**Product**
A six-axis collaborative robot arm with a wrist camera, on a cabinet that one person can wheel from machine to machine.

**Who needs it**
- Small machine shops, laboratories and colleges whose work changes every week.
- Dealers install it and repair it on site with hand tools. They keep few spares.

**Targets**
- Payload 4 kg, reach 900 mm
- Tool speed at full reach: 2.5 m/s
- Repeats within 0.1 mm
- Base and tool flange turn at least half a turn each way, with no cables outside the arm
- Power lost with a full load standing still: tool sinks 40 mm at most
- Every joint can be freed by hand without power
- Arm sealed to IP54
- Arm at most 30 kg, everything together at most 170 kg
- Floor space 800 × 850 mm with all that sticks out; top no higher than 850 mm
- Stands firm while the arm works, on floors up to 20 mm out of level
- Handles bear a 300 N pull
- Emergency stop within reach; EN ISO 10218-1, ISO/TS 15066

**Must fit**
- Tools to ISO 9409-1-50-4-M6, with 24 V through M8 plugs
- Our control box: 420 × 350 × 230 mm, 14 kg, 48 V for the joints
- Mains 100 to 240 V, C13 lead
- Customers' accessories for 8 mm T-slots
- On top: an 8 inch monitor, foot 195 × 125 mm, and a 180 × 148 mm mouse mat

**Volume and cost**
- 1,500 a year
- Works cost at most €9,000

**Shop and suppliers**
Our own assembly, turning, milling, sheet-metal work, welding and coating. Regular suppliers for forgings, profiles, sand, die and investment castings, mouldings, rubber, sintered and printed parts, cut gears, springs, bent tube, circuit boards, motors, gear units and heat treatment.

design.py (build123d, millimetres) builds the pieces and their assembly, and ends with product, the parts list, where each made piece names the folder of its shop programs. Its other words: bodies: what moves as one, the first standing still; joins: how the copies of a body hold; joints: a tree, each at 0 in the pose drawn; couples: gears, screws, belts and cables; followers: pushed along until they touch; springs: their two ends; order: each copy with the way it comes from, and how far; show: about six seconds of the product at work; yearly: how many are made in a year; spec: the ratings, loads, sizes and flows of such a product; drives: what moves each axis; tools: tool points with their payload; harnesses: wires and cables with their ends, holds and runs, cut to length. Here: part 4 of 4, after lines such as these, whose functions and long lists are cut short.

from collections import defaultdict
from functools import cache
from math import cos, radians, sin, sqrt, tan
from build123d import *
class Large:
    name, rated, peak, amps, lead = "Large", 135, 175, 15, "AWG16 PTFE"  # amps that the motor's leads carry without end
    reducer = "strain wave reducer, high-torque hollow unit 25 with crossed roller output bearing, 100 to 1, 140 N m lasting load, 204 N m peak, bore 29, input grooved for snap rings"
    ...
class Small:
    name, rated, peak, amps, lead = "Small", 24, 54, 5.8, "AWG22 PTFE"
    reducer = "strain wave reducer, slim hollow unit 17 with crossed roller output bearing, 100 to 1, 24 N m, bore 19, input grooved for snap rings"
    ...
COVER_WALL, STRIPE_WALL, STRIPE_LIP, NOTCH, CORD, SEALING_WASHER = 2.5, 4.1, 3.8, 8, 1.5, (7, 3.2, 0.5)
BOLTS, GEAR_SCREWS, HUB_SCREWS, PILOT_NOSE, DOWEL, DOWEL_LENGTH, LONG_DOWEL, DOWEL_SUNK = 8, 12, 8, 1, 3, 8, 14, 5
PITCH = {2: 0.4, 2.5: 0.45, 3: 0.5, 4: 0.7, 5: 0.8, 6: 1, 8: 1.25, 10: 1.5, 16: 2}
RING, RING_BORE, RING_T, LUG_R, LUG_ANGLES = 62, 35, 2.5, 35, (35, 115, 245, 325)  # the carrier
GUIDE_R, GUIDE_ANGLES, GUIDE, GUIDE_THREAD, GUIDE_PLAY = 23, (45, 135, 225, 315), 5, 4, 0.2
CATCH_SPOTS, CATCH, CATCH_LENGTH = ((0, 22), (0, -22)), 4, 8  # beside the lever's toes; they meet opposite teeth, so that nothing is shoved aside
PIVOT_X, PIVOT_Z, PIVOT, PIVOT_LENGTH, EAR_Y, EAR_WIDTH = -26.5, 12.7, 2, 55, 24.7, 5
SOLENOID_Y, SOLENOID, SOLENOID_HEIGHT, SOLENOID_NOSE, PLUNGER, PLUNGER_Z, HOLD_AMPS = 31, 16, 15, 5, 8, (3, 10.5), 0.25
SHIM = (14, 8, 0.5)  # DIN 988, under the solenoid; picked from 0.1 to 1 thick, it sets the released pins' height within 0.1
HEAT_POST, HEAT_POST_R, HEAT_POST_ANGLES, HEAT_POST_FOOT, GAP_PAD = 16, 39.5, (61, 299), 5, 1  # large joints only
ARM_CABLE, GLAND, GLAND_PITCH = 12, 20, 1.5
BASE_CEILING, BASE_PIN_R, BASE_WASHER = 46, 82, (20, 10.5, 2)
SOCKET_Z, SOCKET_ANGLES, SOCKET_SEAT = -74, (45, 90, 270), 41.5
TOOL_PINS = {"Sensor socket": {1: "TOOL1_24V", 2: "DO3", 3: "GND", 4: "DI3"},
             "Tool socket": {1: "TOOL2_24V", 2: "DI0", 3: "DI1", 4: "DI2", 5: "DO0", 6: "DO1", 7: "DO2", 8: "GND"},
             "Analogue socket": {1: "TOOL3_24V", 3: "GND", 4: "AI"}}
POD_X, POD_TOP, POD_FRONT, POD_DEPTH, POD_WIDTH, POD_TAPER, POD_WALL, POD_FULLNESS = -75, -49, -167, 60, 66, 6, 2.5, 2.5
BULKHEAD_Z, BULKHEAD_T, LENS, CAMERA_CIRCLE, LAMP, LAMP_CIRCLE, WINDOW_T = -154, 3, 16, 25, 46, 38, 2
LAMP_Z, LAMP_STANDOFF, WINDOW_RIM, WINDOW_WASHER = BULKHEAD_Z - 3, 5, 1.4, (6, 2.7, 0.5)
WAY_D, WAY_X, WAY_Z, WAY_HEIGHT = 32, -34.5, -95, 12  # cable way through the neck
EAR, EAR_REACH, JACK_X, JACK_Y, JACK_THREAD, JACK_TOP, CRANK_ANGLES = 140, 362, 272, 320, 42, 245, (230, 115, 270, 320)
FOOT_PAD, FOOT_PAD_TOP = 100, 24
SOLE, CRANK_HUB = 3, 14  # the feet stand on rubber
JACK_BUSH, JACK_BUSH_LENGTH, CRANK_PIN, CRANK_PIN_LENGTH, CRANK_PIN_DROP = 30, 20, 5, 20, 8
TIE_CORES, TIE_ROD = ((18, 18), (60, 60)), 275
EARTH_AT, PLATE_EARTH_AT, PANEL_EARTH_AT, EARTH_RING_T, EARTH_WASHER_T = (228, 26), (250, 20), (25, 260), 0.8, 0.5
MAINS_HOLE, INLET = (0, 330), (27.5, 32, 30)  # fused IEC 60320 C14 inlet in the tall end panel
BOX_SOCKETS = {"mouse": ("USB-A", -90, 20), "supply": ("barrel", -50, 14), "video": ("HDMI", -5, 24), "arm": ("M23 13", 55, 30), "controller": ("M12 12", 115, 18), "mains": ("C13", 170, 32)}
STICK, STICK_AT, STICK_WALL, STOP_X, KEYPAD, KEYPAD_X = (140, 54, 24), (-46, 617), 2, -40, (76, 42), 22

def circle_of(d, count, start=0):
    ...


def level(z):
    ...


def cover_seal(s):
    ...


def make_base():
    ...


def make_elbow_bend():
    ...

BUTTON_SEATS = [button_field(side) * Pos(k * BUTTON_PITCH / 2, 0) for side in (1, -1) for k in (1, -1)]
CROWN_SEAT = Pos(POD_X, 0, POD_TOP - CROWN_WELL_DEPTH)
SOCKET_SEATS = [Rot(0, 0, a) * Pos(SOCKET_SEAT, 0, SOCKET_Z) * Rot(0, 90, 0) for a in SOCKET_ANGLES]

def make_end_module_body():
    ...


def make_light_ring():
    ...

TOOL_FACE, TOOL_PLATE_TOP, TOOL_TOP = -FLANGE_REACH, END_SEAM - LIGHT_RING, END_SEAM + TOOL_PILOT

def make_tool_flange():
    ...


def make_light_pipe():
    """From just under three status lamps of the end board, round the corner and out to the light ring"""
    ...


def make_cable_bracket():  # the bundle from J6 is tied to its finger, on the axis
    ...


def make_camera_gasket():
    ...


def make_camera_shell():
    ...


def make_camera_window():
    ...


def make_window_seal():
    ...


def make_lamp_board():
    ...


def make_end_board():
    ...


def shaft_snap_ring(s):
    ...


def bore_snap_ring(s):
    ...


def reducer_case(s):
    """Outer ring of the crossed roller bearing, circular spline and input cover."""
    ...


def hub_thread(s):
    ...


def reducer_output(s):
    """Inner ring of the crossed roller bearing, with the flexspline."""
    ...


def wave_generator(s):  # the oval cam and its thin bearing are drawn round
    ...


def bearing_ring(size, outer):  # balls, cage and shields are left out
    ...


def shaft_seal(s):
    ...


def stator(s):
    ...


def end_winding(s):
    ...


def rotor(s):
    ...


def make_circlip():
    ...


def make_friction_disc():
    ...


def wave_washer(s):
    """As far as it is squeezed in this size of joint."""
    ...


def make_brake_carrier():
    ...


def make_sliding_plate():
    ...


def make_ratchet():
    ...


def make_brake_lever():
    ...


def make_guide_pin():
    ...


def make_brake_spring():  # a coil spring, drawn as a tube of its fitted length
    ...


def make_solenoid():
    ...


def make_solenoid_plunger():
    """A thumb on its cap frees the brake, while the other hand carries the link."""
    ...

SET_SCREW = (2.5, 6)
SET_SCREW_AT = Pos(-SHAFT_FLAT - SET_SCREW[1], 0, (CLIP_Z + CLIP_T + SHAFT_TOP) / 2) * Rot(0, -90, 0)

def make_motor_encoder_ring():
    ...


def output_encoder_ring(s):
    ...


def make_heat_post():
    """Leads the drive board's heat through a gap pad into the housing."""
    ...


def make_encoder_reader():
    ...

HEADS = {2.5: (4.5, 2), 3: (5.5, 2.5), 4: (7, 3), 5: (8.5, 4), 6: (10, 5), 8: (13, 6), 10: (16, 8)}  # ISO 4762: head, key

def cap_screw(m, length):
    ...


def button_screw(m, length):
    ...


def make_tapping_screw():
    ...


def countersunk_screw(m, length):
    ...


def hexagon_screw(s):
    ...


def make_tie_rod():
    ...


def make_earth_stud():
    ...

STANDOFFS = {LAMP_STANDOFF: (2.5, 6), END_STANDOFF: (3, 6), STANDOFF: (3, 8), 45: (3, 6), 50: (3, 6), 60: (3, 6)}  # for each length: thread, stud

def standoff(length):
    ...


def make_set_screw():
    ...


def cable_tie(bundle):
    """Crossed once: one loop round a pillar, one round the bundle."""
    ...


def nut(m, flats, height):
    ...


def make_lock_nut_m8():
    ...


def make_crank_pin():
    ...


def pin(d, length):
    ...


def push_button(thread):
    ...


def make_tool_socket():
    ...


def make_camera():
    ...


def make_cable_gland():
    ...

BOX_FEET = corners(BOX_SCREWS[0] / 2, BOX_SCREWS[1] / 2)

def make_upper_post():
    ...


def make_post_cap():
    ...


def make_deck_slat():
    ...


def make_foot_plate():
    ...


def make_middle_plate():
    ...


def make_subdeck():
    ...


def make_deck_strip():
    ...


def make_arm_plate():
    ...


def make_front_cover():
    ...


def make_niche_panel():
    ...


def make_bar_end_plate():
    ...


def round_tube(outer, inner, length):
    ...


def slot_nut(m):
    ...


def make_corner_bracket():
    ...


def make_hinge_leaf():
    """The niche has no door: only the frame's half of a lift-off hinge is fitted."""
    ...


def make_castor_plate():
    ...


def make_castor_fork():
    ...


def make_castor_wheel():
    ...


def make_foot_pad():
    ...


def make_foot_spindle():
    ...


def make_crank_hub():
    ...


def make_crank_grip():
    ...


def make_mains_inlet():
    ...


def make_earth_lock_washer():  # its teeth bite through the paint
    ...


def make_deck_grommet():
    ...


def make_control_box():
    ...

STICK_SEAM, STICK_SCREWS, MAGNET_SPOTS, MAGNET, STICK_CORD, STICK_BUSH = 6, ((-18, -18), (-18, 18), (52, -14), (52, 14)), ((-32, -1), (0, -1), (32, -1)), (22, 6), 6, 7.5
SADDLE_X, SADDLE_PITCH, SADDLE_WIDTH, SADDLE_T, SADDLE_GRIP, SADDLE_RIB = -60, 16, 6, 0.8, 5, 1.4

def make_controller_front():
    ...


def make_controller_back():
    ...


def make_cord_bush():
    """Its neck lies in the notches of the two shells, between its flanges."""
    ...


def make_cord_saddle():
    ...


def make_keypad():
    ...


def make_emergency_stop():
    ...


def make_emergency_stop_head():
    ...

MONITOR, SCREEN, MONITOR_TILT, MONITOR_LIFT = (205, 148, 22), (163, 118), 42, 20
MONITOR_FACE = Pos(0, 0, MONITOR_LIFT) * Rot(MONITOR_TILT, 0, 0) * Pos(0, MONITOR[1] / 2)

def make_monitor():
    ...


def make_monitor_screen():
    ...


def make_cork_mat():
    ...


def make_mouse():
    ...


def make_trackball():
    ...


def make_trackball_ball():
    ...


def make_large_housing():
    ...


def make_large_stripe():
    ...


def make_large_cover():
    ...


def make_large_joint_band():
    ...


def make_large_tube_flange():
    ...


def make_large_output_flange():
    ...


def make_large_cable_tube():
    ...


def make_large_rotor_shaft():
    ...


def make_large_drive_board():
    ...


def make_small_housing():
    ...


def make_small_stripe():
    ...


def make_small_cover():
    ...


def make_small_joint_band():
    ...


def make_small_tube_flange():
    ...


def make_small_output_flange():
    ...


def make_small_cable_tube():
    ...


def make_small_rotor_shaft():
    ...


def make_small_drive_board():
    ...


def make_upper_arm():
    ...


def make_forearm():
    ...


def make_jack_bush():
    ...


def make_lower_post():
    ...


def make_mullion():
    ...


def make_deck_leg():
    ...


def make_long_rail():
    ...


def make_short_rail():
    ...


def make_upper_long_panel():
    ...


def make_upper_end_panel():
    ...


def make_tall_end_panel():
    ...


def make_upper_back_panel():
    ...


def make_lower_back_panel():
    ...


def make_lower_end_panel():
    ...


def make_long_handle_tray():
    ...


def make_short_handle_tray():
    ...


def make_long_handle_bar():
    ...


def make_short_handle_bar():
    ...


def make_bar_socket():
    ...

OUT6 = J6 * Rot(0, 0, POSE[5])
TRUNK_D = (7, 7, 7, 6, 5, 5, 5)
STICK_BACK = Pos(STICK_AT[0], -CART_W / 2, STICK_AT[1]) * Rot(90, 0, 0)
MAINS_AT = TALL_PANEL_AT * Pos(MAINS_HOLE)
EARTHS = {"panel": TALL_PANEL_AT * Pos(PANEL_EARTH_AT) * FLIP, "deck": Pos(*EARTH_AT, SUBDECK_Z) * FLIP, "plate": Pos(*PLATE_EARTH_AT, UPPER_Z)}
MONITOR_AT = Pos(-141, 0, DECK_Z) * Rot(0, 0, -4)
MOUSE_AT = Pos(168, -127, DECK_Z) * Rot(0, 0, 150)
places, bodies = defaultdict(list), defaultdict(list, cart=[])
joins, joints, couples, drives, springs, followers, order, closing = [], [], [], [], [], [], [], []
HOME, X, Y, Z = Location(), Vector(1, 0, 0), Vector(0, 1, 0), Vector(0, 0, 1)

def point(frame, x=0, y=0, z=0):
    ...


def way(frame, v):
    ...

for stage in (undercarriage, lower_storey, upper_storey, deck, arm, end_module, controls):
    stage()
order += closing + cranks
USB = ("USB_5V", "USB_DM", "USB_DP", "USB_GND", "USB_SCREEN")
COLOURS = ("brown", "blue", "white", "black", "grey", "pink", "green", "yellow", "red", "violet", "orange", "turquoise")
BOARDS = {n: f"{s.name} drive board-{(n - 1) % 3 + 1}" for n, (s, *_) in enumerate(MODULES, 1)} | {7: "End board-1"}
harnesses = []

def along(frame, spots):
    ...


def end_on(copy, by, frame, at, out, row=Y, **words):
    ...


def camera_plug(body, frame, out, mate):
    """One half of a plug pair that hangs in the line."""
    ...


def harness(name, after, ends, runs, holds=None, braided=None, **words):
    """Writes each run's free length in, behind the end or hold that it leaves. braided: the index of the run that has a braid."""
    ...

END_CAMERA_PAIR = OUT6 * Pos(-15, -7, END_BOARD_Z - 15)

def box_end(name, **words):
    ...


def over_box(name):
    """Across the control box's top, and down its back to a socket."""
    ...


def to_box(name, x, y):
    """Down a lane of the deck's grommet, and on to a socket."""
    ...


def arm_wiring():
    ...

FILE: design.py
def end_wiring():
    def leads(start, pins, first=1):
        return [[net, f"{start}.{pin}", f"plug.{k + first}", f"AWG28 PTFE {COLOURS[k]}", 0.5 if net.endswith(("24V", "GND")) else 0.1] for k, (pin, net) in enumerate(pins.items())]

    def plug(number):
        return {"plug": {"board": BOARDS[7], "ref": f"J{number}"}}

    def neck(y):
        return along(OUT6, [(-50, y, WAY_Z + 5), (-38, y, WAY_Z + 4)])

    for k, (seat, angle, name) in enumerate(zip(SOCKET_SEATS, SOCKET_ANGLES, TOOL_PINS), 1):
        harness(f"Tool socket {k}", BOARDS[7], {"socket": end_on(f"{name}-1", "lead", OUT6 * seat, (0, 0, -6), -Z), **plug(k + 2)},
                [["socket", *along(OUT6 * Rot(0, 0, angle), [(15, 0, SOCKET_Z - 2), (6.5, 0, SOCKET_Z - 10), (8, 0, SOCKET_Z - 21)]), "plug"]], wires=leads("socket", TOOL_PINS[name]))
    seats = [(f"Pod button-{k}", seat) for k, seat in enumerate(BUTTON_SEATS, 1)] + [("Free button-1", CROWN_SEAT)]
    keys = {f"key {k}": end_on(name, "lead", OUT6 * seat, (0, 0, -9), -Z) for k, (name, seat) in enumerate(seats)}
    harness("Buttons", BOARDS[7], keys | plug(6), [[key, "fork"] for key in keys] + [["fork", *neck(0), "plug"]], {"fork": {"at": point(OUT6, POD_X + 15, 0, WAY_Z + 7), "along": way(OUT6, X)}},
            wires=[wire for k, key in enumerate(keys) for wire in leads(key, {1: f"KEY{k}", 2: "GND"}, 2 * k + 1)])
    harness("Camera", "@camera", {"camera": end_on("Camera-1", "lead", OUT6, (POD_X + 8, -5, BULKHEAD_Z + BULKHEAD_T + 26), Z),
                                  "plug": camera_plug("end module", END_CAMERA_PAIR, -X, "Link 6.camera in")},
            [["camera", point(OUT6, POD_X + 12, -6, WAY_Z - 3), *neck(-5), "plug"]],
            cables=[{"kind": "4x0.05 screened cable with a twisted pair", "d": 2.2, "from": "camera", "to": "plug",
                     "cores": [[net, str(k), str(k), colour, 0.2] for k, (net, colour) in enumerate(zip(USB, ("red", "white", "green", "black", "screen")), 1)]}])
    harness("Lamp", "Lamp board-1", {"lamp": {"board": "Lamp board-1", "ref": "J1"}, **plug(7)},
            [["lamp", *along(OUT6 * Pos(POD_X, 0), [(3, 23, -161), (1, 24.5, -157), (0, 22, -148), (2, 19, -122), (12, 8, WAY_Z - 3)]), *neck(5), "plug"]], wires=leads("lamp", {1: "+24V", 2: "LAMP"}))


# The controller's cord hangs in a hank before the front panel.
HANK = [(-143, -243, 592), (-125, -245, 520), (-75, -247, 452), (-22, -248, 400), (22, -248, 345), (42, -248, 318), (20, -249, 300), (-12, -252, 335), (-22, -256, 400), (-22, -256, 480), (-45, -255, 545),
        (-85, -254, 555), (-106, -254, 515), (-72, -256, 455), (-16, -263, 395), (8, -260, 320), (-6, -257, 278), (-36, -257, 292), (-30, -263, 345), (-10, -271, 400), (-12, -266, 470), (-40, -264, 528),
        (-72, -264, 530), (-80, -265, 495), (-52, -270, 448), (-14, -279, 398), (12, -274, 350), (-2, -271, 318), (-30, -272, 332), (-22, -284, 380), (0, -282, 430), (30, -262, 520), (58, -246, 620),
        (68, -238, 700), (70, -226, 742), (72, -180, 758), (74, -110, 764), (70, -62, 776)]
MOUSE_LOOP = [(92, -92, 751), (54, -118, 751), (14, -128, 752), (-6, -98, 755), (-4, -58, 764), (20, -32, 772)]


def cabinet_wiring():
    nets = [f"STOP{k}{end}" for k in (1, 2) for end in "AB"] + ["ROW1", "ROW2", *(f"{kind}{k}" for kind in ("COLUMN", "LAMP") for k in (1, 2, 3))]
    at, mouth = STICK_BACK, -STICK[0] / 2
    harness("Controller cord", "Cord bush-1",
            {"stop": end_on("Emergency stop-1", "solder", at, (STOP_X, -8, 13), -Y, X, pitch=2), "keys": end_on("Keypad-1", "lead", at, (KEYPAD_X, 0, STICK[2]), -Z),
             "strip": {"by": "strip", "at": point(at, SADDLE_X + 9, 0, STICK_SEAM), "along": way(at, X)}, "box": box_end("controller", after="@hand controller")},
            [["stop", *along(at, [(STOP_X + 4, -15, 11), (STOP_X + 4, -5, 8.5)]), "strip"], ["keys", *along(at, [(8, 0, 10), (STOP_X, 2, 8.5)]), "strip"],
             ["strip", "saddle", "bush", *along(HOME, HANK), *to_box("controller", 4, -20)]],
            {name: {"by": f"Cord {name}-1", "at": point(at, x, 0, STICK_SEAM), "along": way(at, X)} for name, x in (("saddle", SADDLE_X), ("bush", mouth))},
            wires=[[net, f"strip.{k + 1}", f"stop.{k + 1}" if k < 4 else f"keys.{k - 3}", f"AWG28 {COLOURS[k]}", 0.05] for k, net in enumerate(nets)],
            cables=[{"kind": "12x0.08 flex cable", "d": STICK_CORD, "from": "box", "to": "strip", "cores": [[net, str(k + 1), str(k + 1), COLOURS[k], 0.05] for k, net in enumerate(nets)]}])
    for name, kind, d, up, loop, lane in (("video", "black HDMI cable", 5, -12, 0, (-8, 20)), ("supply", "2x0.5 flex cable", 3.5, -36, 12, (-18, 12))):
        harness(f"Monitor {name}", "Monitor-1", {"monitor": end_on("Monitor-1", BOX_SOCKETS[name][0], MONITOR_AT * MONITOR_FACE, (-MONITOR[0] / 2, up, -MONITOR[2] / 2), -X), "box": box_end(name)},
                [["monitor", *along(MONITOR_AT * level(-loop), [(-163, 85, 42), (-130, 135, 28), (-40, 145, 22), (70, 140, 34), (150, 95, 48), (182 - loop, 45 - loop, 40)]), *to_box(name, *lane)]],
                cables=[{"kind": kind, "d": d, "from": "box", "to": "monitor", "amps": 0.5}])
    harness("Mouse cord", "Mouse-1", {"mouse": end_on("Mouse-1", "lead", MOUSE_AT, (52, 0, 8), X), "box": box_end("mouse")}, [["mouse", *along(HOME, MOUSE_LOOP), *to_box("mouse", -20, -8)]],
            cables=[{"kind": "white USB cable", "d": 2.8, "from": "box", "to": "mouse", "amps": 0.1}])
    rings = {name: end_on(copy, "ring M4", EARTHS[name], (0, 0, EARTH_WASHER_T), out, Z) for name, copy, out in (("panel", "Earth stud-1", -X), ("deck", "Earth screw-1", X), ("plate", "Earth screw-2", X))}
    star = {"by": "splice", "at": point(MAINS_AT, 12, -30, -55), "along": way(MAINS_AT, -Y)}
    harness("Mains cord", "Mains inlet-1", {"box": box_end("mains"), "inlet": end_on("Mains inlet-1", "lead", MAINS_AT, (0, 0, -INLET[2]), -Z, X), "star": star, **rings},
            [["inlet", *over_box("mains")], ["inlet", "star"], *[["star", name] for name in rings]], wires=[["PE", end, "star.1", "1.5 mm2 green-yellow"] for end in ("inlet.3", *(f"{name}.1" for name in rings))],
            cables=[{"kind": "3x1.5 mains cable", "d": 8, "from": "inlet", "to": "box", "cores": [["L", "1", "1", "brown", 10], ["N", "2", "2", "blue", 10], ["PE", "3", "3", "green-yellow", 0]]}])


for stage in (arm_wiring, end_wiring, cabinet_wiring):
    stage()


# ---------------------------------------------------------------- materials, and what is bought
CAST, WROUGHT, EXTRUDED, STEEL, PLATE, STAINLESS = "aluminium A356", "aluminium 6061-T6", "aluminium 6063-T6", "steel DC01", "mild steel S235", "stainless steel 304"
DIE_CAST = "aluminium A380"
DARK, GREY, SILVER, WHITE, ANODISED = "#4a4b52 paint", "#6b6d75 paint", "#b4b7be paint", "#e6e7ea paint", "aluminium"
SOLENOID_NAME = "tubular push solenoid 16 x 15 with thumb cap, class F, 15 ohm, stroke 3, 2 A from 48 V for 50 ms pull in with 3.8 N, 0.25 A (1 W) hold with 7.1 N"
WAVE_NAME = "wave spring washer 36 x 30.5 x 0.35, four waves, 50 N/mm, free 3.1"
CASTOR_NAME = "swivel castor, top plate 100 x 85, 80 x 30 rubber wheel, 65 kg"
FOOT_NAME, CRANK_NAME = "swivel levelling foot M16 x 220, ball-jointed pad 100 with rubber sole, with cross hole", "crank lever 75 with hub, tapped M16, with cross hole"
STOP_NAME = "emergency stop button 16 mm, short body, 29 mm head, twist release, 2 NC"
MONITOR_NAME, TRACKBALL_NAME = "monitor 8 inch with stand, HDMI, 12 V 6 W", "cordless thumb trackball"


def made(name, material, finish, **words):
    return {name: {"folder": name.lower().replace(" ", "_"), "material": material, "finish": finish, **words}}


def standard(name, finish="zinc steel"):
    return {"bought": name, "finish": finish}


def unit(name, material, finish, grams, thread_list=()):
    return {"bought": name, "material": material, "finish": finish, "grams": grams, **({"threads": thread_list} if thread_list else {})}


def threads(spots, d, start, end, male=False, pitch=None):
    return [{"male": male, "d": d, "pitch": pitch or PITCH[d], "from": [x, y, start], "to": [x, y, end]} for x, y in spots]


def standoff_words(length):
    m, stud = STANDOFFS[length]
    return unit(f"male-female hexagon standoff M{m} x {length} + {stud}, {HEADS[m][0]} across flats, steel", "zinc steel", "zinc steel", 0.2 * length,
                threads([(0, 0)], m, 0, -stud, True) + threads([(0, 0)], m, length, max(length - 6, 1)))


pieces = {
    **made("Large housing", DIE_CAST, DARK),
    **made("Large stripe", "PC-ABS", "#d4d6db plastic"),
    **made("Large cover", "PC-ABS", "#47484e plastic"),
    **made("Large joint band", "rubber NBR", "#414247 plastic"),
    **made("Large tube flange", WROUGHT, DARK),
    **made("Large output flange", WROUGHT, "aluminium"),
    **made("Large cable tube", WROUGHT, "aluminium"),
    **made("Large rotor shaft", "steel C45", "steel"),
    **made("Large drive board", "FR4", "green plastic"),
    **made("Small housing", DIE_CAST, DARK),
    **made("Small stripe", "PC-ABS", "#d4d6db plastic"),
    **made("Small cover", "PC-ABS", "#47484e plastic"),
    **made("Small joint band", "rubber NBR", "#414247 plastic"),
    **made("Small tube flange", WROUGHT, GREY),
    **made("Small output flange", WROUGHT, "aluminium"),
    **made("Small cable tube", WROUGHT, "aluminium"),
    **made("Small rotor shaft", "steel C45", "steel"),
    **made("Small drive board", "FR4", "green plastic"),
    **made("Base", CAST, SILVER),
    **made("Upper arm", CAST, DARK),
    **made("Elbow bend", CAST, GREY),
    **made("Forearm", CAST, GREY),
    **made("End module body", CAST, SILVER),
    **made("Camera shell", CAST, SILVER),
    **made("Tool flange", WROUGHT, "aluminium"),
    **made("Camera gasket", "silicone", "#85878d plastic"),
    **made("Light ring", "silicone", "#a9a4ac plastic"),
    **made("Camera window", "acrylic", "clear"),
    **made("End board", "FR4", "green plastic"),
    **made("Lamp board", "FR4", "white plastic"),
    **made("Friction disc", "phosphor bronze", "bronze"),
    **made("Heat post", WROUGHT, "aluminium"),
    **made("Cable bracket", STEEL, "zinc steel"),
    **made("Brake carrier", "structural steel S355", "zinc steel"),
    **made("Sliding plate", "steel C45", "zinc steel"),
    **made("Ratchet", "steel C45", "blackened steel"),
    **made("Brake lever", STEEL, "zinc steel"),
    **made("Brake spring", "spring steel", "steel"),
    **made("Foot plate", PLATE, WHITE),
    **made("Jack bush", PLATE, WHITE, threads=threads([(0, 0)], 16, 0, JACK_BUSH_LENGTH)),
    **made("Middle plate", WROUGHT, WHITE),
    **made("Subdeck", PLATE, "black paint"),
    **made("Arm plate", WROUGHT, WHITE),
    **made("Deck strip", WROUGHT, WHITE),
    **made("Lower post", EXTRUDED, ANODISED),
    **made("Upper post", EXTRUDED, ANODISED, threads=threads(TIE_CORES, 8, 0, 20)),
    **made("Mullion", EXTRUDED, ANODISED),
    **made("Deck leg", EXTRUDED, ANODISED),
    **made("Long rail", EXTRUDED, ANODISED),
    **made("Short rail", EXTRUDED, ANODISED),
    **made("Deck slat", EXTRUDED, ANODISED),
    **made("Post cap", STEEL, WHITE),
    **made("Upper long panel", STEEL, WHITE),
    **made("Upper end panel", STEEL, WHITE),
    **made("Tall end panel", STEEL, WHITE),
    **made("Upper back panel", STEEL, WHITE),
    **made("Lower back panel", STEEL, WHITE),
    **made("Lower end panel", STEEL, WHITE),
    **made("Front cover", STEEL, WHITE),
    **made("Niche panel", STEEL, WHITE),
    **made("Long handle tray", STEEL, WHITE),
    **made("Short handle tray", STEEL, WHITE),
    **made("Long handle bar", STAINLESS, "chrome"),
    **made("Short handle bar", STAINLESS, "chrome"),
    **made("Bar socket", STAINLESS, "chrome"),
    **made("Bar end plate", STAINLESS, "stainless steel"),
    **made("Controller front", "PC-ABS", "black plastic"),
    **made("Controller back", "PC-ABS", "black plastic"),
    "Large reducer case": unit(Large.reducer, "alloy steel", "grey steel", 870),
    "Large reducer output": unit(Large.reducer, "bearing steel", "bright steel", 560, threads(circle_of(Large.hub_circle, HUB_SCREWS), Large.hub_screw, Large.hub_face, Large.hub_face + hub_thread(Large))),
    "Large wave generator": unit(Large.reducer, "alloy steel", "bright steel", 280),
    "Large stator": unit(Large.motor, "laminated silicon steel", "steel", 290),
    "Large end winding": unit(Large.motor, "copper, potted", "copper", 84),
    "Large rotor": unit(Large.motor, "steel ring with neodymium magnets", "nickel", 170),
    "Large motor bearing outer": unit("thin section ball bearing 6808, 40 x 52 x 7", "bearing steel", "bright steel", 16),
    "Large motor bearing inner": unit("thin section ball bearing 6808, 40 x 52 x 7", "bearing steel", "bright steel", 16),
    "Large tube bearing outer": unit("thin section ball bearing 6805, 25 x 37 x 7", "bearing steel", "bright steel", 11),
    "Large tube bearing inner": unit("thin section ball bearing 6805, 25 x 37 x 7", "bearing steel", "bright steel", 11),
    "Large shaft snap ring": {**unit("flat wire snap ring for shafts SW 40, 2.3 x 1.5", "spring steel", "blackened steel", 3.4), "flexible": True},
    "Large bore snap ring": {**unit("flat wire snap ring for bores SB 52, 2.3 x 1.5", "spring steel", "blackened steel", 4.2), "flexible": True},
    "Large shaft seal": unit("rotary shaft seal 40 x 52 x 4, NBR", "rubber NBR", "black rubber", 5),
    "Large output encoder ring": unit("magnetic encoder ring 34, two tracks, with press-on steel hub, bore 20.5 H6, absolute 19 bit", "steel", "black plastic", 8),
    "Large cover seal": unit("O-ring 118 x 1.5, NBR", "rubber NBR", "black rubber", 0.8),
    "Hexagon screw M5x20": standard("ISO4017 M5x20"),
    "Small reducer case": unit(Small.reducer, "alloy steel", "grey steel", 400),
    "Small reducer output": unit(Small.reducer, "bearing steel", "bright steel", 220, threads(circle_of(Small.hub_circle, HUB_SCREWS), Small.hub_screw, Small.hub_face, Small.hub_face + hub_thread(Small))),
    "Small wave generator": unit(Small.reducer, "alloy steel", "bright steel", 120),
    "Small stator": unit(Small.motor, "laminated silicon steel", "steel", 68),
    "Small end winding": unit(Small.motor, "copper, potted", "copper", 35),
    "Small rotor": unit(Small.motor, "steel ring with neodymium magnets", "nickel", 54),
    "Small motor bearing outer": unit("thin section ball bearing 6805, 25 x 37 x 7", "bearing steel", "bright steel", 11),
    "Small motor bearing inner": unit("thin section ball bearing 6805, 25 x 37 x 7", "bearing steel", "bright steel", 11),
    "Small tube bearing outer": unit("thin section ball bearing 6703, 17 x 23 x 4", "bearing steel", "bright steel", 2),
    "Small tube bearing inner": unit("thin section ball bearing 6703, 17 x 23 x 4", "bearing steel", "bright steel", 2),
    "Small shaft snap ring": {**unit("flat wire snap ring for shafts SW 25, 1.75 x 1.2", "spring steel", "blackened steel", 1.3), "flexible": True},
    "Small bore snap ring": {**unit("flat wire snap ring for bores SB 37, 1.75 x 1.2", "spring steel", "blackened steel", 1.8), "flexible": True},
    "Small shaft seal": unit("rotary shaft seal 25 x 37 x 4, NBR", "rubber NBR", "black rubber", 3),
    "Small output encoder ring": unit("magnetic encoder ring 34, two tracks, with press-on steel hub, bore 15.5 H6, absolute 19 bit", "steel", "black plastic", 9),
    "Small cover seal": unit("O-ring 85 x 1.5, NBR", "rubber NBR", "black rubber", 0.6),
    "Hexagon screw M3x14": standard("ISO4017 M3x14"),
    "Button screw M2.5x6": standard("ISO7380 M2.5x6"),
    "Set screw": standard("ISO4026 M2.5x6", "blackened steel"),
    "Cap screw M3x10": standard("ISO4762 M3x10"),
    "Cap screw M3x12": standard("ISO4762 M3x12"),
    "Cap screw M3x14": standard("ISO4762 M3x14"),
    "Cap screw M4x16": standard("ISO4762 M4x16"),
    "Cap screw M5x14": standard("ISO4762 M5x14"),
    "Cap screw M5x16": standard("ISO4762 M5x16"),
    "Cap screw M5x20": standard("ISO4762 M5x20"),
    "Cap screw M6x16": standard("ISO4762 M6x16"),
    "Cap screw M8x20": standard("ISO4762 M8x20"),
    "Cap screw M8x30": standard("ISO4762 M8x30"),
    "Cap screw M10x25": standard("ISO4762 M10x25", "blackened steel"),
    "Button screw M3x6": standard("ISO7380 M3x6"),
    "Button screw M4x6": standard("ISO7380 M4x6"),
    "Button screw M4x12": standard("ISO7380 M4x12"),
    "Button screw M4x16": standard("ISO7380 M4x16"),
    "Button screw M8x12": standard("ISO7380 M8x12"),
    "Standoff M2.5x5": standoff_words(LAMP_STANDOFF),
    "Standoff M3x10": standoff_words(10),
    "Standoff M3x23": standoff_words(23),
    "Standoff M3x45": standoff_words(45),
    "Standoff M3x50": standoff_words(50),
    "Standoff M3x60": standoff_words(60),
    **{f"Cable tie {d}": {**unit("cable tie 100 x 2.5", "PA6", "white plastic", 0.3), "flexible": True} for d in TRUNK_D},
    "Slot nut M4": unit("T-slot nut for profile, slot 8, M4, steel", "mild steel", "zinc steel", 14, threads([(0, 0)], 4, 1.2, -6.4)),
    "Slot nut M6": unit("T-slot nut for profile, slot 8, M6, steel", "mild steel", "zinc steel", 14, threads([(0, 0)], 6, 1.2, -6.4)),
    "Tie rod": standard(f"ROD M8x{TIE_ROD}"),
    "Lock nut M8": standard("ISO7040 M8"),
    "Washer M10": standard("ISO7089 M10", "blackened steel"),
    "Sealing washer": standard("NYLON M3", "black plastic"),
    "Window sealing washer": standard("NYLON M2.5", "black plastic"),
    "Earth stud": standard("STUD M4x10"),
    "Earth nut": standard("ISO4032 M4"),
    "Countersunk screw M3x8": standard("ISO10642 M3x8"),
    "Crank pin": unit("slotted spring pin ISO 8752 5 x 20, heavy duty, 17.54 kN", "spring steel", "oiled spring steel", 1.82),
    "Large wave washer": unit(WAVE_NAME, "spring steel", "bright steel", 0.8),
    "Small wave washer": unit(WAVE_NAME, "spring steel", "bright steel", 0.8),
    "Countersunk screw M8x25": standard("ISO10642 M8x25"),
    "Countersunk screw M8x30": standard("ISO10642 M8x30"),
    "Cover screw": standard("ISO7380 M3x6", "blackened steel"),
    "Earth screw": standard("ISO7380 M4x8"),
    "Earth lock washer": unit("serrated lock washer DIN 6798 A 4.3", "spring steel", "zinc steel", 0.1),
    "Tapping screw": standard("TAPPING 2.9x9.5"),
    "Dowel 3x8": standard("ISO2338 3x8"),
    "Dowel 3x14": standard("ISO2338 3x14"),
    "Dowel 6x16": standard("ISO2338 6x16"),
    "Lever pin": standard("ISO2338 2x55"),
    "Catch pin": unit("hardened dowel pin ISO 8734 4 x 8", "hardened steel", "bright steel", 0.8),
    "Magnet": unit("rubber-coated pot magnet 22 x 6, pull 58 N, shear 18 N", "steel and neodymium", "black rubber", 9),
    "Gap pad": unit("self-adhesive thermal gap pad 16 x 1, 3 W/mK", "silicone", "grey rubber", 0.5),
    "Light pipe": unit("right-angle light pipe 3, press-fit with crush ribs", "PC", "clear", 0.2),
    "Window seal": unit("O-ring 53 x 1.5, silicone, 40 Shore A", "silicone", "black rubber", 0.35),
    "Guide pin": unit("shoulder screw for sheet 5 x 8.5, M4 x 2.5, low head, 12.9", "alloy steel", "bright steel", 2.3, threads([(0, 0)], GUIDE_THREAD, 0, -RING_T, True)),
    "Circlip": {**unit("shaft circlip DIN 471 30 x 1.5, groove 28.6 x 1.6", "spring steel", "blackened steel", 3.3), "flexible": True},
    "Solenoid": unit(SOLENOID_NAME, "zinc steel", "zinc steel", 20, threads([(0, 0)], 8, 0, -SOLENOID_NOSE, True, 0.75)),
    "Solenoid shim": unit("shim washer DIN 988 8 x 14 x 0.5", "steel", "bright steel", 0.4),
    "Solenoid plunger": unit(SOLENOID_NAME, "nickel-plated steel", "steel", 3.4),
    "Solenoid nut": unit("panel nut M8 x 0.75", "brass", "nickel", 0.6, threads([(0, 0)], 8, 0, 2, False, 0.75)),
    "Motor encoder ring": unit("magnetic encoder ring 50, two tracks, with set-screw hub, bore 30, absolute 17 bit", "steel", "black plastic", 27,
                               [{"male": False, "d": SET_SCREW[0], "pitch": PITCH[SET_SCREW[0]], "from": point(SET_SCREW_AT, z=2), "to": point(SET_SCREW_AT, z=-4.5)}]),
    "Encoder reader": unit("nonius magnetic encoder read head, 3.3 V, SPI", "epoxy", "black plastic", 0.2),
    "Pod button": unit("push button 8 mm, momentary, IP67, with leads", "stainless steel", "nickel", 3, threads([(0, 0)], 8, 0, -7, True, 0.75)),
    "Free button": unit("push button 12 mm, momentary, IP67, with leads", "stainless steel", "blackened steel", 6, threads([(0, 0)], 12, 0, -7, True, 0.75)),
    **{name: unit(f"circular connector M8, {len(pins)} pins, front mount, 30 V, 1.5 A, with leads and cap", "brass", "black plastic", 6, threads([(0, 0)], 8, 0, -6, True, 0.5))
       for name, pins in TOOL_PINS.items()},
    "Camera": unit("colour camera 5 megapixel, autofocus, USB, 5 V 1 W", "aluminium", "black plastic", 48, threads(circle_of(CAMERA_CIRCLE, 3), 3, 0, 5)),
    "Cable gland": unit("low cable gland M20 x 1.5, for 8 to 13 mm", "PA6", "black plastic", 7, threads([(0, 0)], GLAND, 0, -8, True, GLAND_PITCH)),
    "Corner bracket": unit("corner bracket 38 x 38 x 28 for profile, slot 8", "aluminium", "aluminium", 34),
    "Hinge leaf": unit("lift-off hinge 165, frame leaf", "steel", WHITE, 130),
    "Castor plate": unit(CASTOR_NAME, "zinc steel", "zinc steel", 295),
    "Castor fork": unit(CASTOR_NAME, "zinc steel", "zinc steel", 260),
    "Castor wheel": unit(CASTOR_NAME, "rubber", "black rubber", 140),
    "Foot pad": unit(FOOT_NAME, "PA6", "black plastic", 125),
    "Foot sole": unit(FOOT_NAME, "rubber NBR", "black rubber", 28),
    "Foot spindle": unit(FOOT_NAME, "zinc steel", "zinc steel", 370, threads([(0, 0)], 16, JACK_THREAD, JACK_TOP, True)),
    "Crank hub": unit(CRANK_NAME, "steel", "zinc steel", 70, threads([(0, 0)], 16, -CRANK_HUB, 0)),
    "Crank grip": unit(CRANK_NAME, "bakelite", "black plastic", 16),
    "Deck grommet": unit("snap-in desk grommet 60, for 20 mm panels", "ABS", "black plastic", 9),
    "Mains inlet": unit("IEC appliance inlet C14, 250 V 10 A, with fuse T10A, snap-in, 1.5 mm panel, with moulded leads", "PA6", "black plastic", 18),
    "Cord bush": unit("flanged cord bush 7.5, for 6 mm cord", "rubber", "black rubber", 0.4),
    "Cord saddle": unit("strain relief saddle clamp for 6 mm cord, two holes 16 apart", "zinc steel", "zinc steel", 1),
    "Control box": unit("robot control box, 100 to 240 V AC, 48 V 20 A with electronic time-lag fuse 12 A, 24 V and 12 V, with computer, braking resistor and off-delayed safety relays", "steel", "dark grey paint", 14000, threads(BOX_FEET, 8, 0, 18)),
    "Keypad": unit("membrane keypad, six keys and three lamps, with leads", "PET", "#26272b plastic", 4),
    "Emergency stop": unit(STOP_NAME, "PA6", "#f2c014 plastic", 12, threads([(0, 0)], 16, -0.5, -9.5, True, 1)),
    "Emergency stop head": unit(STOP_NAME, "PA6", "#c8323c plastic", 6),
    "Emergency stop nut": unit("fixing nut M16 x 1", "PA6", "grey plastic", 1, threads([(0, 0)], 16, 0, 3, False, 1)),
    "Monitor": unit(MONITOR_NAME, "ABS", "#2a2b31 plastic", 480),
    "Monitor screen": unit(MONITOR_NAME, "acrylic", "#d3e6e2 plastic", 40),
    "Cork mat": unit("cork mouse mat 180 x 148", "cork", "#a98764 plastic", 15),
    "Mouse": unit("USB mouse, 5 V", "ABS", "#f1efe8 plastic", 75),
    "Trackball": unit(TRACKBALL_NAME, "ABS", "#1d1e22 plastic", 120),
    "Trackball ball": unit(TRACKBALL_NAME, "resin", "#30333b plastic", 25),
}


def copies(piece, shape):
    return [where * shape for where in places[piece]]


if __name__ == "__main__":
    assembly = Compound(children=[
        *copies("Large housing", make_large_housing()),  # Large housing
        *copies("Large stripe", make_large_stripe()),  # Large stripe
        *copies("Large cover", make_large_cover()),  # Large cover
        *copies("Large joint band", make_large_joint_band()),  # Large joint band
        *copies("Large tube flange", make_large_tube_flange()),  # Large tube flange
        *copies("Large output flange", make_large_output_flange()),  # Large output flange
        *copies("Large cable tube", make_large_cable_tube()),  # Large cable tube
        *copies("Large rotor shaft", make_large_rotor_shaft()),  # Large rotor shaft
        *copies("Large drive board", make_large_drive_board()),  # Large drive board
        *copies("Small housing", make_small_housing()),  # Small housing
        *copies("Small stripe", make_small_stripe()),  # Small stripe
        *copies("Small cover", make_small_cover()),  # Small cover
        *copies("Small joint band", make_small_joint_band()),  # Small joint band
        *copies("Small tube flange", make_small_tube_flange()),  # Small tube flange
        *copies("Small output flange", make_small_output_flange()),  # Small output flange
        *copies("Small cable tube", make_small_cable_tube()),  # Small cable tube
        *copies("Small rotor shaft", make_small_rotor_shaft()),  # Small rotor shaft
        *copies("Small drive board", make_small_drive_board()),  # Small drive board
        *copies("Base", make_base()),  # Base
        *copies("Upper arm", make_upper_arm()),  # Upper arm
        *copies("Elbow bend", make_elbow_bend()),  # Elbow bend
        *copies("Forearm", make_forearm()),  # Forearm
        *copies("End module body", make_end_module_body()),  # End module body
        *copies("Camera shell", make_camera_shell()),  # Camera shell
        *copies("Tool flange", make_tool_flange()),  # Tool flange
        *copies("Camera gasket", make_camera_gasket()),  # Camera gasket
        *copies("Light ring", make_light_ring()),  # Light ring
        *copies("Camera window", make_camera_window()),  # Camera window
        *copies("End board", make_end_board()),  # End board
        *copies("Lamp board", make_lamp_board()),  # Lamp board
        *copies("Friction disc", make_friction_disc()),  # Friction disc
        *copies("Heat post", make_heat_post()),  # Heat post
        *copies("Cable bracket", make_cable_bracket()),  # Cable bracket
        *copies("Brake carrier", make_brake_carrier()),  # Brake carrier
        *copies("Sliding plate", make_sliding_plate()),  # Sliding plate
        *copies("Ratchet", make_ratchet()),  # Ratchet
        *copies("Brake lever", make_brake_lever()),  # Brake lever
        *copies("Brake spring", make_brake_spring()),  # Brake spring
        *copies("Foot plate", make_foot_plate()),  # Foot plate
        *copies("Jack bush", make_jack_bush()),  # Jack bush
        *copies("Middle plate", make_middle_plate()),  # Middle plate
        *copies("Subdeck", make_subdeck()),  # Subdeck
        *copies("Arm plate", make_arm_plate()),  # Arm plate
        *copies("Deck strip", make_deck_strip()),  # Deck strip
        *copies("Lower post", make_lower_post()),  # Lower post
        *copies("Upper post", make_upper_post()),  # Upper post
        *copies("Mullion", make_mullion()),  # Mullion
        *copies("Deck leg", make_deck_leg()),  # Deck leg
        *copies("Long rail", make_long_rail()),  # Long rail
        *copies("Short rail", make_short_rail()),  # Short rail
        *copies("Deck slat", make_deck_slat()),  # Deck slat
        *copies("Post cap", make_post_cap()),  # Post cap
        *copies("Upper long panel", make_upper_long_panel()),  # Upper long panel
        *copies("Upper end panel", make_upper_end_panel()),  # Upper end panel
        *copies("Tall end panel", make_tall_end_panel()),  # Tall end panel
        *copies("Upper back panel", make_upper_back_panel()),  # Upper back panel
        *copies("Lower back panel", make_lower_back_panel()),  # Lower back panel
        *copies("Lower end panel", make_lower_end_panel()),  # Lower end panel
        *copies("Front cover", make_front_cover()),  # Front cover
        *copies("Niche panel", make_niche_panel()),  # Niche panel
        *copies("Long handle tray", make_long_handle_tray()),  # Long handle tray
        *copies("Short handle tray", make_short_handle_tray()),  # Short handle tray
        *copies("Long handle bar", make_long_handle_bar()),  # Long handle bar
        *copies("Short handle bar", make_short_handle_bar()),  # Short handle bar
        *copies("Bar socket", make_bar_socket()),  # Bar socket
        *copies("Bar end plate", make_bar_end_plate()),  # Bar end plate
        *copies("Controller front", make_controller_front()),  # Controller front
        *copies("Controller back", make_controller_back()),  # Controller back
        *copies("Large reducer case", reducer_case(Large)),  # Large reducer case
        *copies("Large reducer output", reducer_output(Large)),  # Large reducer output
        *copies("Large wave generator", wave_generator(Large)),  # Large wave generator
        *copies("Large stator", stator(Large)),  # Large stator
        *copies("Large end winding", end_winding(Large)),  # Large end winding
        *copies("Large rotor", rotor(Large)),  # Large rotor
        *copies("Large motor bearing outer", bearing_ring(Large.motor_bearing, True)),  # Large motor bearing outer
        *copies("Large motor bearing inner", bearing_ring(Large.motor_bearing, False)),  # Large motor bearing inner
        *copies("Large tube bearing outer", bearing_ring(Large.tube_bearing, True)),  # Large tube bearing outer
        *copies("Large tube bearing inner", bearing_ring(Large.tube_bearing, False)),  # Large tube bearing inner
        *copies("Large shaft snap ring", shaft_snap_ring(Large)),  # Large shaft snap ring
        *copies("Large bore snap ring", bore_snap_ring(Large)),  # Large bore snap ring
        *copies("Large shaft seal", shaft_seal(Large)),  # Large shaft seal
        *copies("Large output encoder ring", output_encoder_ring(Large)),  # Large output encoder ring
        *copies("Large cover seal", cover_seal(Large)),  # Large cover seal
        *copies("Hexagon screw M5x20", hexagon_screw(Large)),  # Hexagon screw M5x20
        *copies("Small reducer case", reducer_case(Small)),  # Small reducer case
        *copies("Small reducer output", reducer_output(Small)),  # Small reducer output
        *copies("Small wave generator", wave_generator(Small)),  # Small wave generator
        *copies("Small stator", stator(Small)),  # Small stator
        *copies("Small end winding", end_winding(Small)),  # Small end winding
        *copies("Small rotor", rotor(Small)),  # Small rotor
        *copies("Small motor bearing outer", bearing_ring(Small.motor_bearing, True)),  # Small motor bearing outer
        *copies("Small motor bearing inner", bearing_ring(Small.motor_bearing, False)),  # Small motor bearing inner
        *copies("Small tube bearing outer", bearing_ring(Small.tube_bearing, True)),  # Small tube bearing outer
        *copies("Small tube bearing inner", bearing_ring(Small.tube_bearing, False)),  # Small tube bearing inner
        *copies("Small shaft snap ring", shaft_snap_ring(Small)),  # Small shaft snap ring
        *copies("Small bore snap ring", bore_snap_ring(Small)),  # Small bore snap ring
        *copies("Small shaft seal", shaft_seal(Small)),  # Small shaft seal
        *copies("Small output encoder ring", output_encoder_ring(Small)),  # Small output encoder ring
        *copies("Small cover seal", cover_seal(Small)),  # Small cover seal
        *copies("Hexagon screw M3x14", hexagon_screw(Small)),  # Hexagon screw M3x14
        *copies("Button screw M2.5x6", button_screw(2.5, 6)),  # Button screw M2.5x6
        *copies("Set screw", make_set_screw()),  # Set screw
        *copies("Cap screw M3x10", cap_screw(3, 10)),  # Cap screw M3x10
        *copies("Cap screw M3x12", cap_screw(3, 12)),  # Cap screw M3x12
        *copies("Cap screw M3x14", cap_screw(3, 14)),  # Cap screw M3x14
        *copies("Cap screw M4x16", cap_screw(4, 16)),  # Cap screw M4x16
        *copies("Cap screw M5x14", cap_screw(5, 14)),  # Cap screw M5x14
        *copies("Cap screw M5x16", cap_screw(5, 16)),  # Cap screw M5x16
        *copies("Cap screw M5x20", cap_screw(5, 20)),  # Cap screw M5x20
        *copies("Cap screw M6x16", cap_screw(6, 16)),  # Cap screw M6x16
        *copies("Cap screw M8x20", cap_screw(8, 20)),  # Cap screw M8x20
        *copies("Cap screw M8x30", cap_screw(8, 30)),  # Cap screw M8x30
        *copies("Cap screw M10x25", cap_screw(10, 25)),  # Cap screw M10x25
        *copies("Button screw M3x6", button_screw(3, 6)),  # Button screw M3x6
        *copies("Button screw M4x6", button_screw(4, 6)),  # Button screw M4x6
        *copies("Button screw M4x12", button_screw(4, 12)),  # Button screw M4x12
        *copies("Button screw M4x16", button_screw(4, 16)),  # Button screw M4x16
        *copies("Button screw M8x12", button_screw(8, 12)),  # Button screw M8x12
        *copies("Standoff M2.5x5", standoff(LAMP_STANDOFF)),  # Standoff M2.5x5
        *copies("Standoff M3x10", standoff(10)),  # Standoff M3x10
        *copies("Standoff M3x23", standoff(23)),  # Standoff M3x23
        *copies("Standoff M3x45", standoff(45)),  # Standoff M3x45
        *copies("Standoff M3x50", standoff(50)),  # Standoff M3x50
        *copies("Standoff M3x60", standoff(60)),  # Standoff M3x60
        *copies("Cable tie 5", cable_tie(5)),  # Cable tie 5
        *copies("Cable tie 6", cable_tie(6)),  # Cable tie 6
        *copies("Cable tie 7", cable_tie(7)),  # Cable tie 7
        *copies("Slot nut M4", slot_nut(4)),  # Slot nut M4
        *copies("Slot nut M6", slot_nut(6)),  # Slot nut M6
        *copies("Tie rod", make_tie_rod()),  # Tie rod
        *copies("Lock nut M8", make_lock_nut_m8()),  # Lock nut M8
        *copies("Washer M10", round_tube(*BASE_WASHER)),  # Washer M10
        *copies("Sealing washer", round_tube(*SEALING_WASHER)),  # Sealing washer
        *copies("Window sealing washer", round_tube(*WINDOW_WASHER)),  # Window sealing washer
        *copies("Earth stud", make_earth_stud()),  # Earth stud
        *copies("Earth nut", nut(4, 7, 3.2)),  # Earth nut
        *copies("Countersunk screw M3x8", countersunk_screw(3, 8)),  # Countersunk screw M3x8
        *copies("Crank pin", make_crank_pin()),  # Crank pin
        *copies("Large wave washer", wave_washer(Large)),  # Large wave washer
        *copies("Small wave washer", wave_washer(Small)),  # Small wave washer
        *copies("Countersunk screw M8x25", countersunk_screw(8, 25)),  # Countersunk screw M8x25
        *copies("Countersunk screw M8x30", countersunk_screw(8, 30)),  # Countersunk screw M8x30
        *copies("Cover screw", button_screw(3, 6)),  # Cover screw
        *copies("Earth screw", button_screw(4, 8)),  # Earth screw
        *copies("Earth lock washer", make_earth_lock_washer()),  # Earth lock washer
        *copies("Tapping screw", make_tapping_screw()),  # Tapping screw
        *copies("Dowel 3x8", pin(DOWEL, DOWEL_LENGTH)),  # Dowel 3x8
        *copies("Dowel 3x14", pin(DOWEL, LONG_DOWEL)),  # Dowel 3x14
        *copies("Dowel 6x16", pin(6, 16)),  # Dowel 6x16
        *copies("Lever pin", pin(PIVOT, PIVOT_LENGTH)),  # Lever pin
        *copies("Catch pin", pin(CATCH, CATCH_LENGTH)),  # Catch pin
        *copies("Magnet", round_tube(MAGNET[0], 0, MAGNET[1])),  # Magnet
        *copies("Gap pad", round_tube(HEAT_POST, 0, GAP_PAD)),  # Gap pad
        *copies("Light pipe", make_light_pipe()),  # Light pipe
        *copies("Window seal", make_window_seal()),  # Window seal
        *copies("Guide pin", make_guide_pin()),  # Guide pin
        *copies("Circlip", make_circlip()),  # Circlip
        *copies("Solenoid", make_solenoid()),  # Solenoid
        *copies("Solenoid plunger", make_solenoid_plunger()),  # Solenoid plunger
        *copies("Solenoid shim", round_tube(*SHIM)),  # Solenoid shim
        *copies("Solenoid nut", nut(8, 10, 2)),  # Solenoid nut
        *copies("Motor encoder ring", make_motor_encoder_ring()),  # Motor encoder ring
        *copies("Encoder reader", make_encoder_reader()),  # Encoder reader
        *copies("Pod button", push_button(8)),  # Pod button
        *copies("Free button", push_button(12)),  # Free button
        *copies("Analogue socket", make_tool_socket()),  # Analogue socket
        *copies("Sensor socket", make_tool_socket()),  # Sensor socket
        *copies("Tool socket", make_tool_socket()),  # Tool socket
        *copies("Camera", make_camera()),  # Camera
        *copies("Cable gland", make_cable_gland()),  # Cable gland

        *copies("Corner bracket", make_corner_bracket()),  # Corner bracket
        *copies("Hinge leaf", make_hinge_leaf()),  # Hinge leaf
        *copies("Castor plate", make_castor_plate()),  # Castor plate
        *copies("Castor fork", make_castor_fork()),  # Castor fork
        *copies("Castor wheel", make_castor_wheel()),  # Castor wheel
        *copies("Foot pad", make_foot_pad()),  # Foot pad
        *copies("Foot sole", round_tube(FOOT_PAD, 0, SOLE)),  # Foot sole
        *copies("Foot spindle", make_foot_spindle()),  # Foot spindle
        *copies("Crank hub", make_crank_hub()),  # Crank hub
        *copies("Crank grip", make_crank_grip()),  # Crank grip
        *copies("Deck grommet", make_deck_grommet()),  # Deck grommet
        *copies("Mains inlet", make_mains_inlet()),  # Mains inlet
        *copies("Cord bush", make_cord_bush()),  # Cord bush
        *copies("Cord saddle", make_cord_saddle()),  # Cord saddle
        *copies("Control box", make_control_box()),  # Control box
        *copies("Keypad", make_keypad()),  # Keypad
        *copies("Emergency stop", make_emergency_stop()),  # Emergency stop
        *copies("Emergency stop head", make_emergency_stop_head()),  # Emergency stop head
        *copies("Emergency stop nut", nut(16, 19, 3)),  # Emergency stop nut
        *copies("Monitor", make_monitor()),  # Monitor
        *copies("Monitor screen", make_monitor_screen()),  # Monitor screen
        *copies("Cork mat", make_cork_mat()),  # Cork mat
        *copies("Mouse", make_mouse()),  # Mouse
        *copies("Trackball", make_trackball()),  # Trackball
        *copies("Trackball ball", make_trackball_ball()),  # Trackball ball
    ])

product = {
    "name": "Collaborative arm with wrist camera on a wheeled cabinet",
    "yearly": 1500,
    "pieces": pieces,
    "bodies": dict(bodies),
    "joins": joins,
    "joints": sorted(joints, key=lambda j: len(j["name"]) > 2),
    "couples": couples,
    "followers": followers,
    "springs": springs,
    "drives": drives,
    "tools": [{"on": "Tool flange-1", "at": point(OUT6, 0, 0, TOOL_FACE), "payload_kg": 4}],
    "harnesses": harnesses,
    "order": order,
    "show": [
        {"move": {"J1": -35, "J2": -25, "J3": 18, "J4": -7, "J6": 60}, "seconds": 1},
        {"move": {"J2": -52, "J3": 24, "J4": -28}, "seconds": 0.8},
        {"move": {"J1": 30, "J2": -15, "J3": 55, "J4": 40, "J5": -90, "J6": -120}, "seconds": 1.4},
        {"move": {"J1": 90, "J2": -48, "J3": 26, "J4": -22, "J5": 0, "J6": 160}, "seconds": 2},
        {"move": {"J1": 0, "J2": 0, "J3": 0, "J4": 0, "J6": 0}, "seconds": 1.3},
    ],
    "spec": {
        "grams": 22600 + 118000,
        "watts": 220,
        "mates": [["Tool flange-1", "PCD 50"]],
    },
}
